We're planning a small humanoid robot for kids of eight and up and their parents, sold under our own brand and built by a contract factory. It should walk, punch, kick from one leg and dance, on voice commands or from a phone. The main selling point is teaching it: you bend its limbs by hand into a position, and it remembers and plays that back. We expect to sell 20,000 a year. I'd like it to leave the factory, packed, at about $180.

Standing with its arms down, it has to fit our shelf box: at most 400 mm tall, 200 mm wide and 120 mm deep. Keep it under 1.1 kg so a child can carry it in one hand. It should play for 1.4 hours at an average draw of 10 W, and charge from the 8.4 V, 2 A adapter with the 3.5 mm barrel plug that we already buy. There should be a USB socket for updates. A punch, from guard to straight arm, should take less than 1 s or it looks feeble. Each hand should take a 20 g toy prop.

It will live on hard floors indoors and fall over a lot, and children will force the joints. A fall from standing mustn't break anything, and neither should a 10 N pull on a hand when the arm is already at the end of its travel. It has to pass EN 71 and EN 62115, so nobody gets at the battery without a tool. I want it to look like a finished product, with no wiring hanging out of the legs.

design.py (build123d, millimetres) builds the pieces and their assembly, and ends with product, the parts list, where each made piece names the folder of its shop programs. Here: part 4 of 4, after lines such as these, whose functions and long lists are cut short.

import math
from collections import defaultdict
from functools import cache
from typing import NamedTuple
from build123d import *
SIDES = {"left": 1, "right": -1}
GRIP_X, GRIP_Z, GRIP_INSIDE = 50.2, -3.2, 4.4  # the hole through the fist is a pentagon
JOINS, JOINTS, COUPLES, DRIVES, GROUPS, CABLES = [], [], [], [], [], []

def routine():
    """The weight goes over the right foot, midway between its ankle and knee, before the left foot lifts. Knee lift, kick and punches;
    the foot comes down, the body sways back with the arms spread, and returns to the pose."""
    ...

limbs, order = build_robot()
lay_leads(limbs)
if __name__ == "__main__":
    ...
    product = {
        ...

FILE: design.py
        "tools": [{"on": f"{name.title()} fist-1", "at": (elbow.at * Pos(GRIP_X, 0, GRIP_Z)).position, "payload_kg": 0.02} for name, (*_, elbow) in zip(SIDES, limbs[2:])],
        # Pack, 7.4 V, 11 A at most: two red and two black wires (AWG 20) and its thermistor's pair to the main board and its 15 A fuse.
        # Charging inlet, 8.4 V, 2 A: a transistor against reversed poles, and a buck-boost charger that bears 24 V, precharges, ends at 8.4 V, and stops when the pack is under 0 or over 60 C.
        # Servo rail, 7.4 V, 10.9 A with all motors stalled: switched by a transistor with a soft start (2 A for 1 ms; the pack dips 0.3 V).
        #   The power button and the current monitor open it in 7 ms, without the processor.
        #   Three branches, each with a shunt: left leg, right leg, upper body. The monitor trips over 5 A at once, and over 2.5 A, the plugs' lasting rating, in 0.3 s.
        #   Seven three-core leads (rail, return, bus): two legs, two arms, two shoulders, neck; from servo to servo in each limb.
        #   In each servo a bridge of 1.7 A transistors drives the motor by a red and a black wire; the sensor is soldered to its board.
        #   Its controller reads a shunt, allows the stall current of 0.64 A for 0.2 s, and then falls back toward the rated 0.27 A, which guards motor and plugs.
        #   The visor light, 30 mA, hangs on the upper branch by a pair through the yoke's grommet, and has a transistor of its own.
        # Logic rail, 3.3 V, 0.8 A, from a step-down converter that the power button's controller switches (3 s on, 3 s forced off, 40 uA when off):
        #   processor with radio and speech memory, gyro and accelerometer, bus driver, amplifier (a pair to the speaker), link button.
        # Microphone rail, 2.8 V, 2 mA, from a low-noise regulator: two microphones (a pair each) and their amplifiers.
        "cables": CABLES,
        "order": order,
        "show": routine(),
        "spec": {"grams": 940, "volts": 7.4, "watts": 10, "run_hours": 1.4},
    }
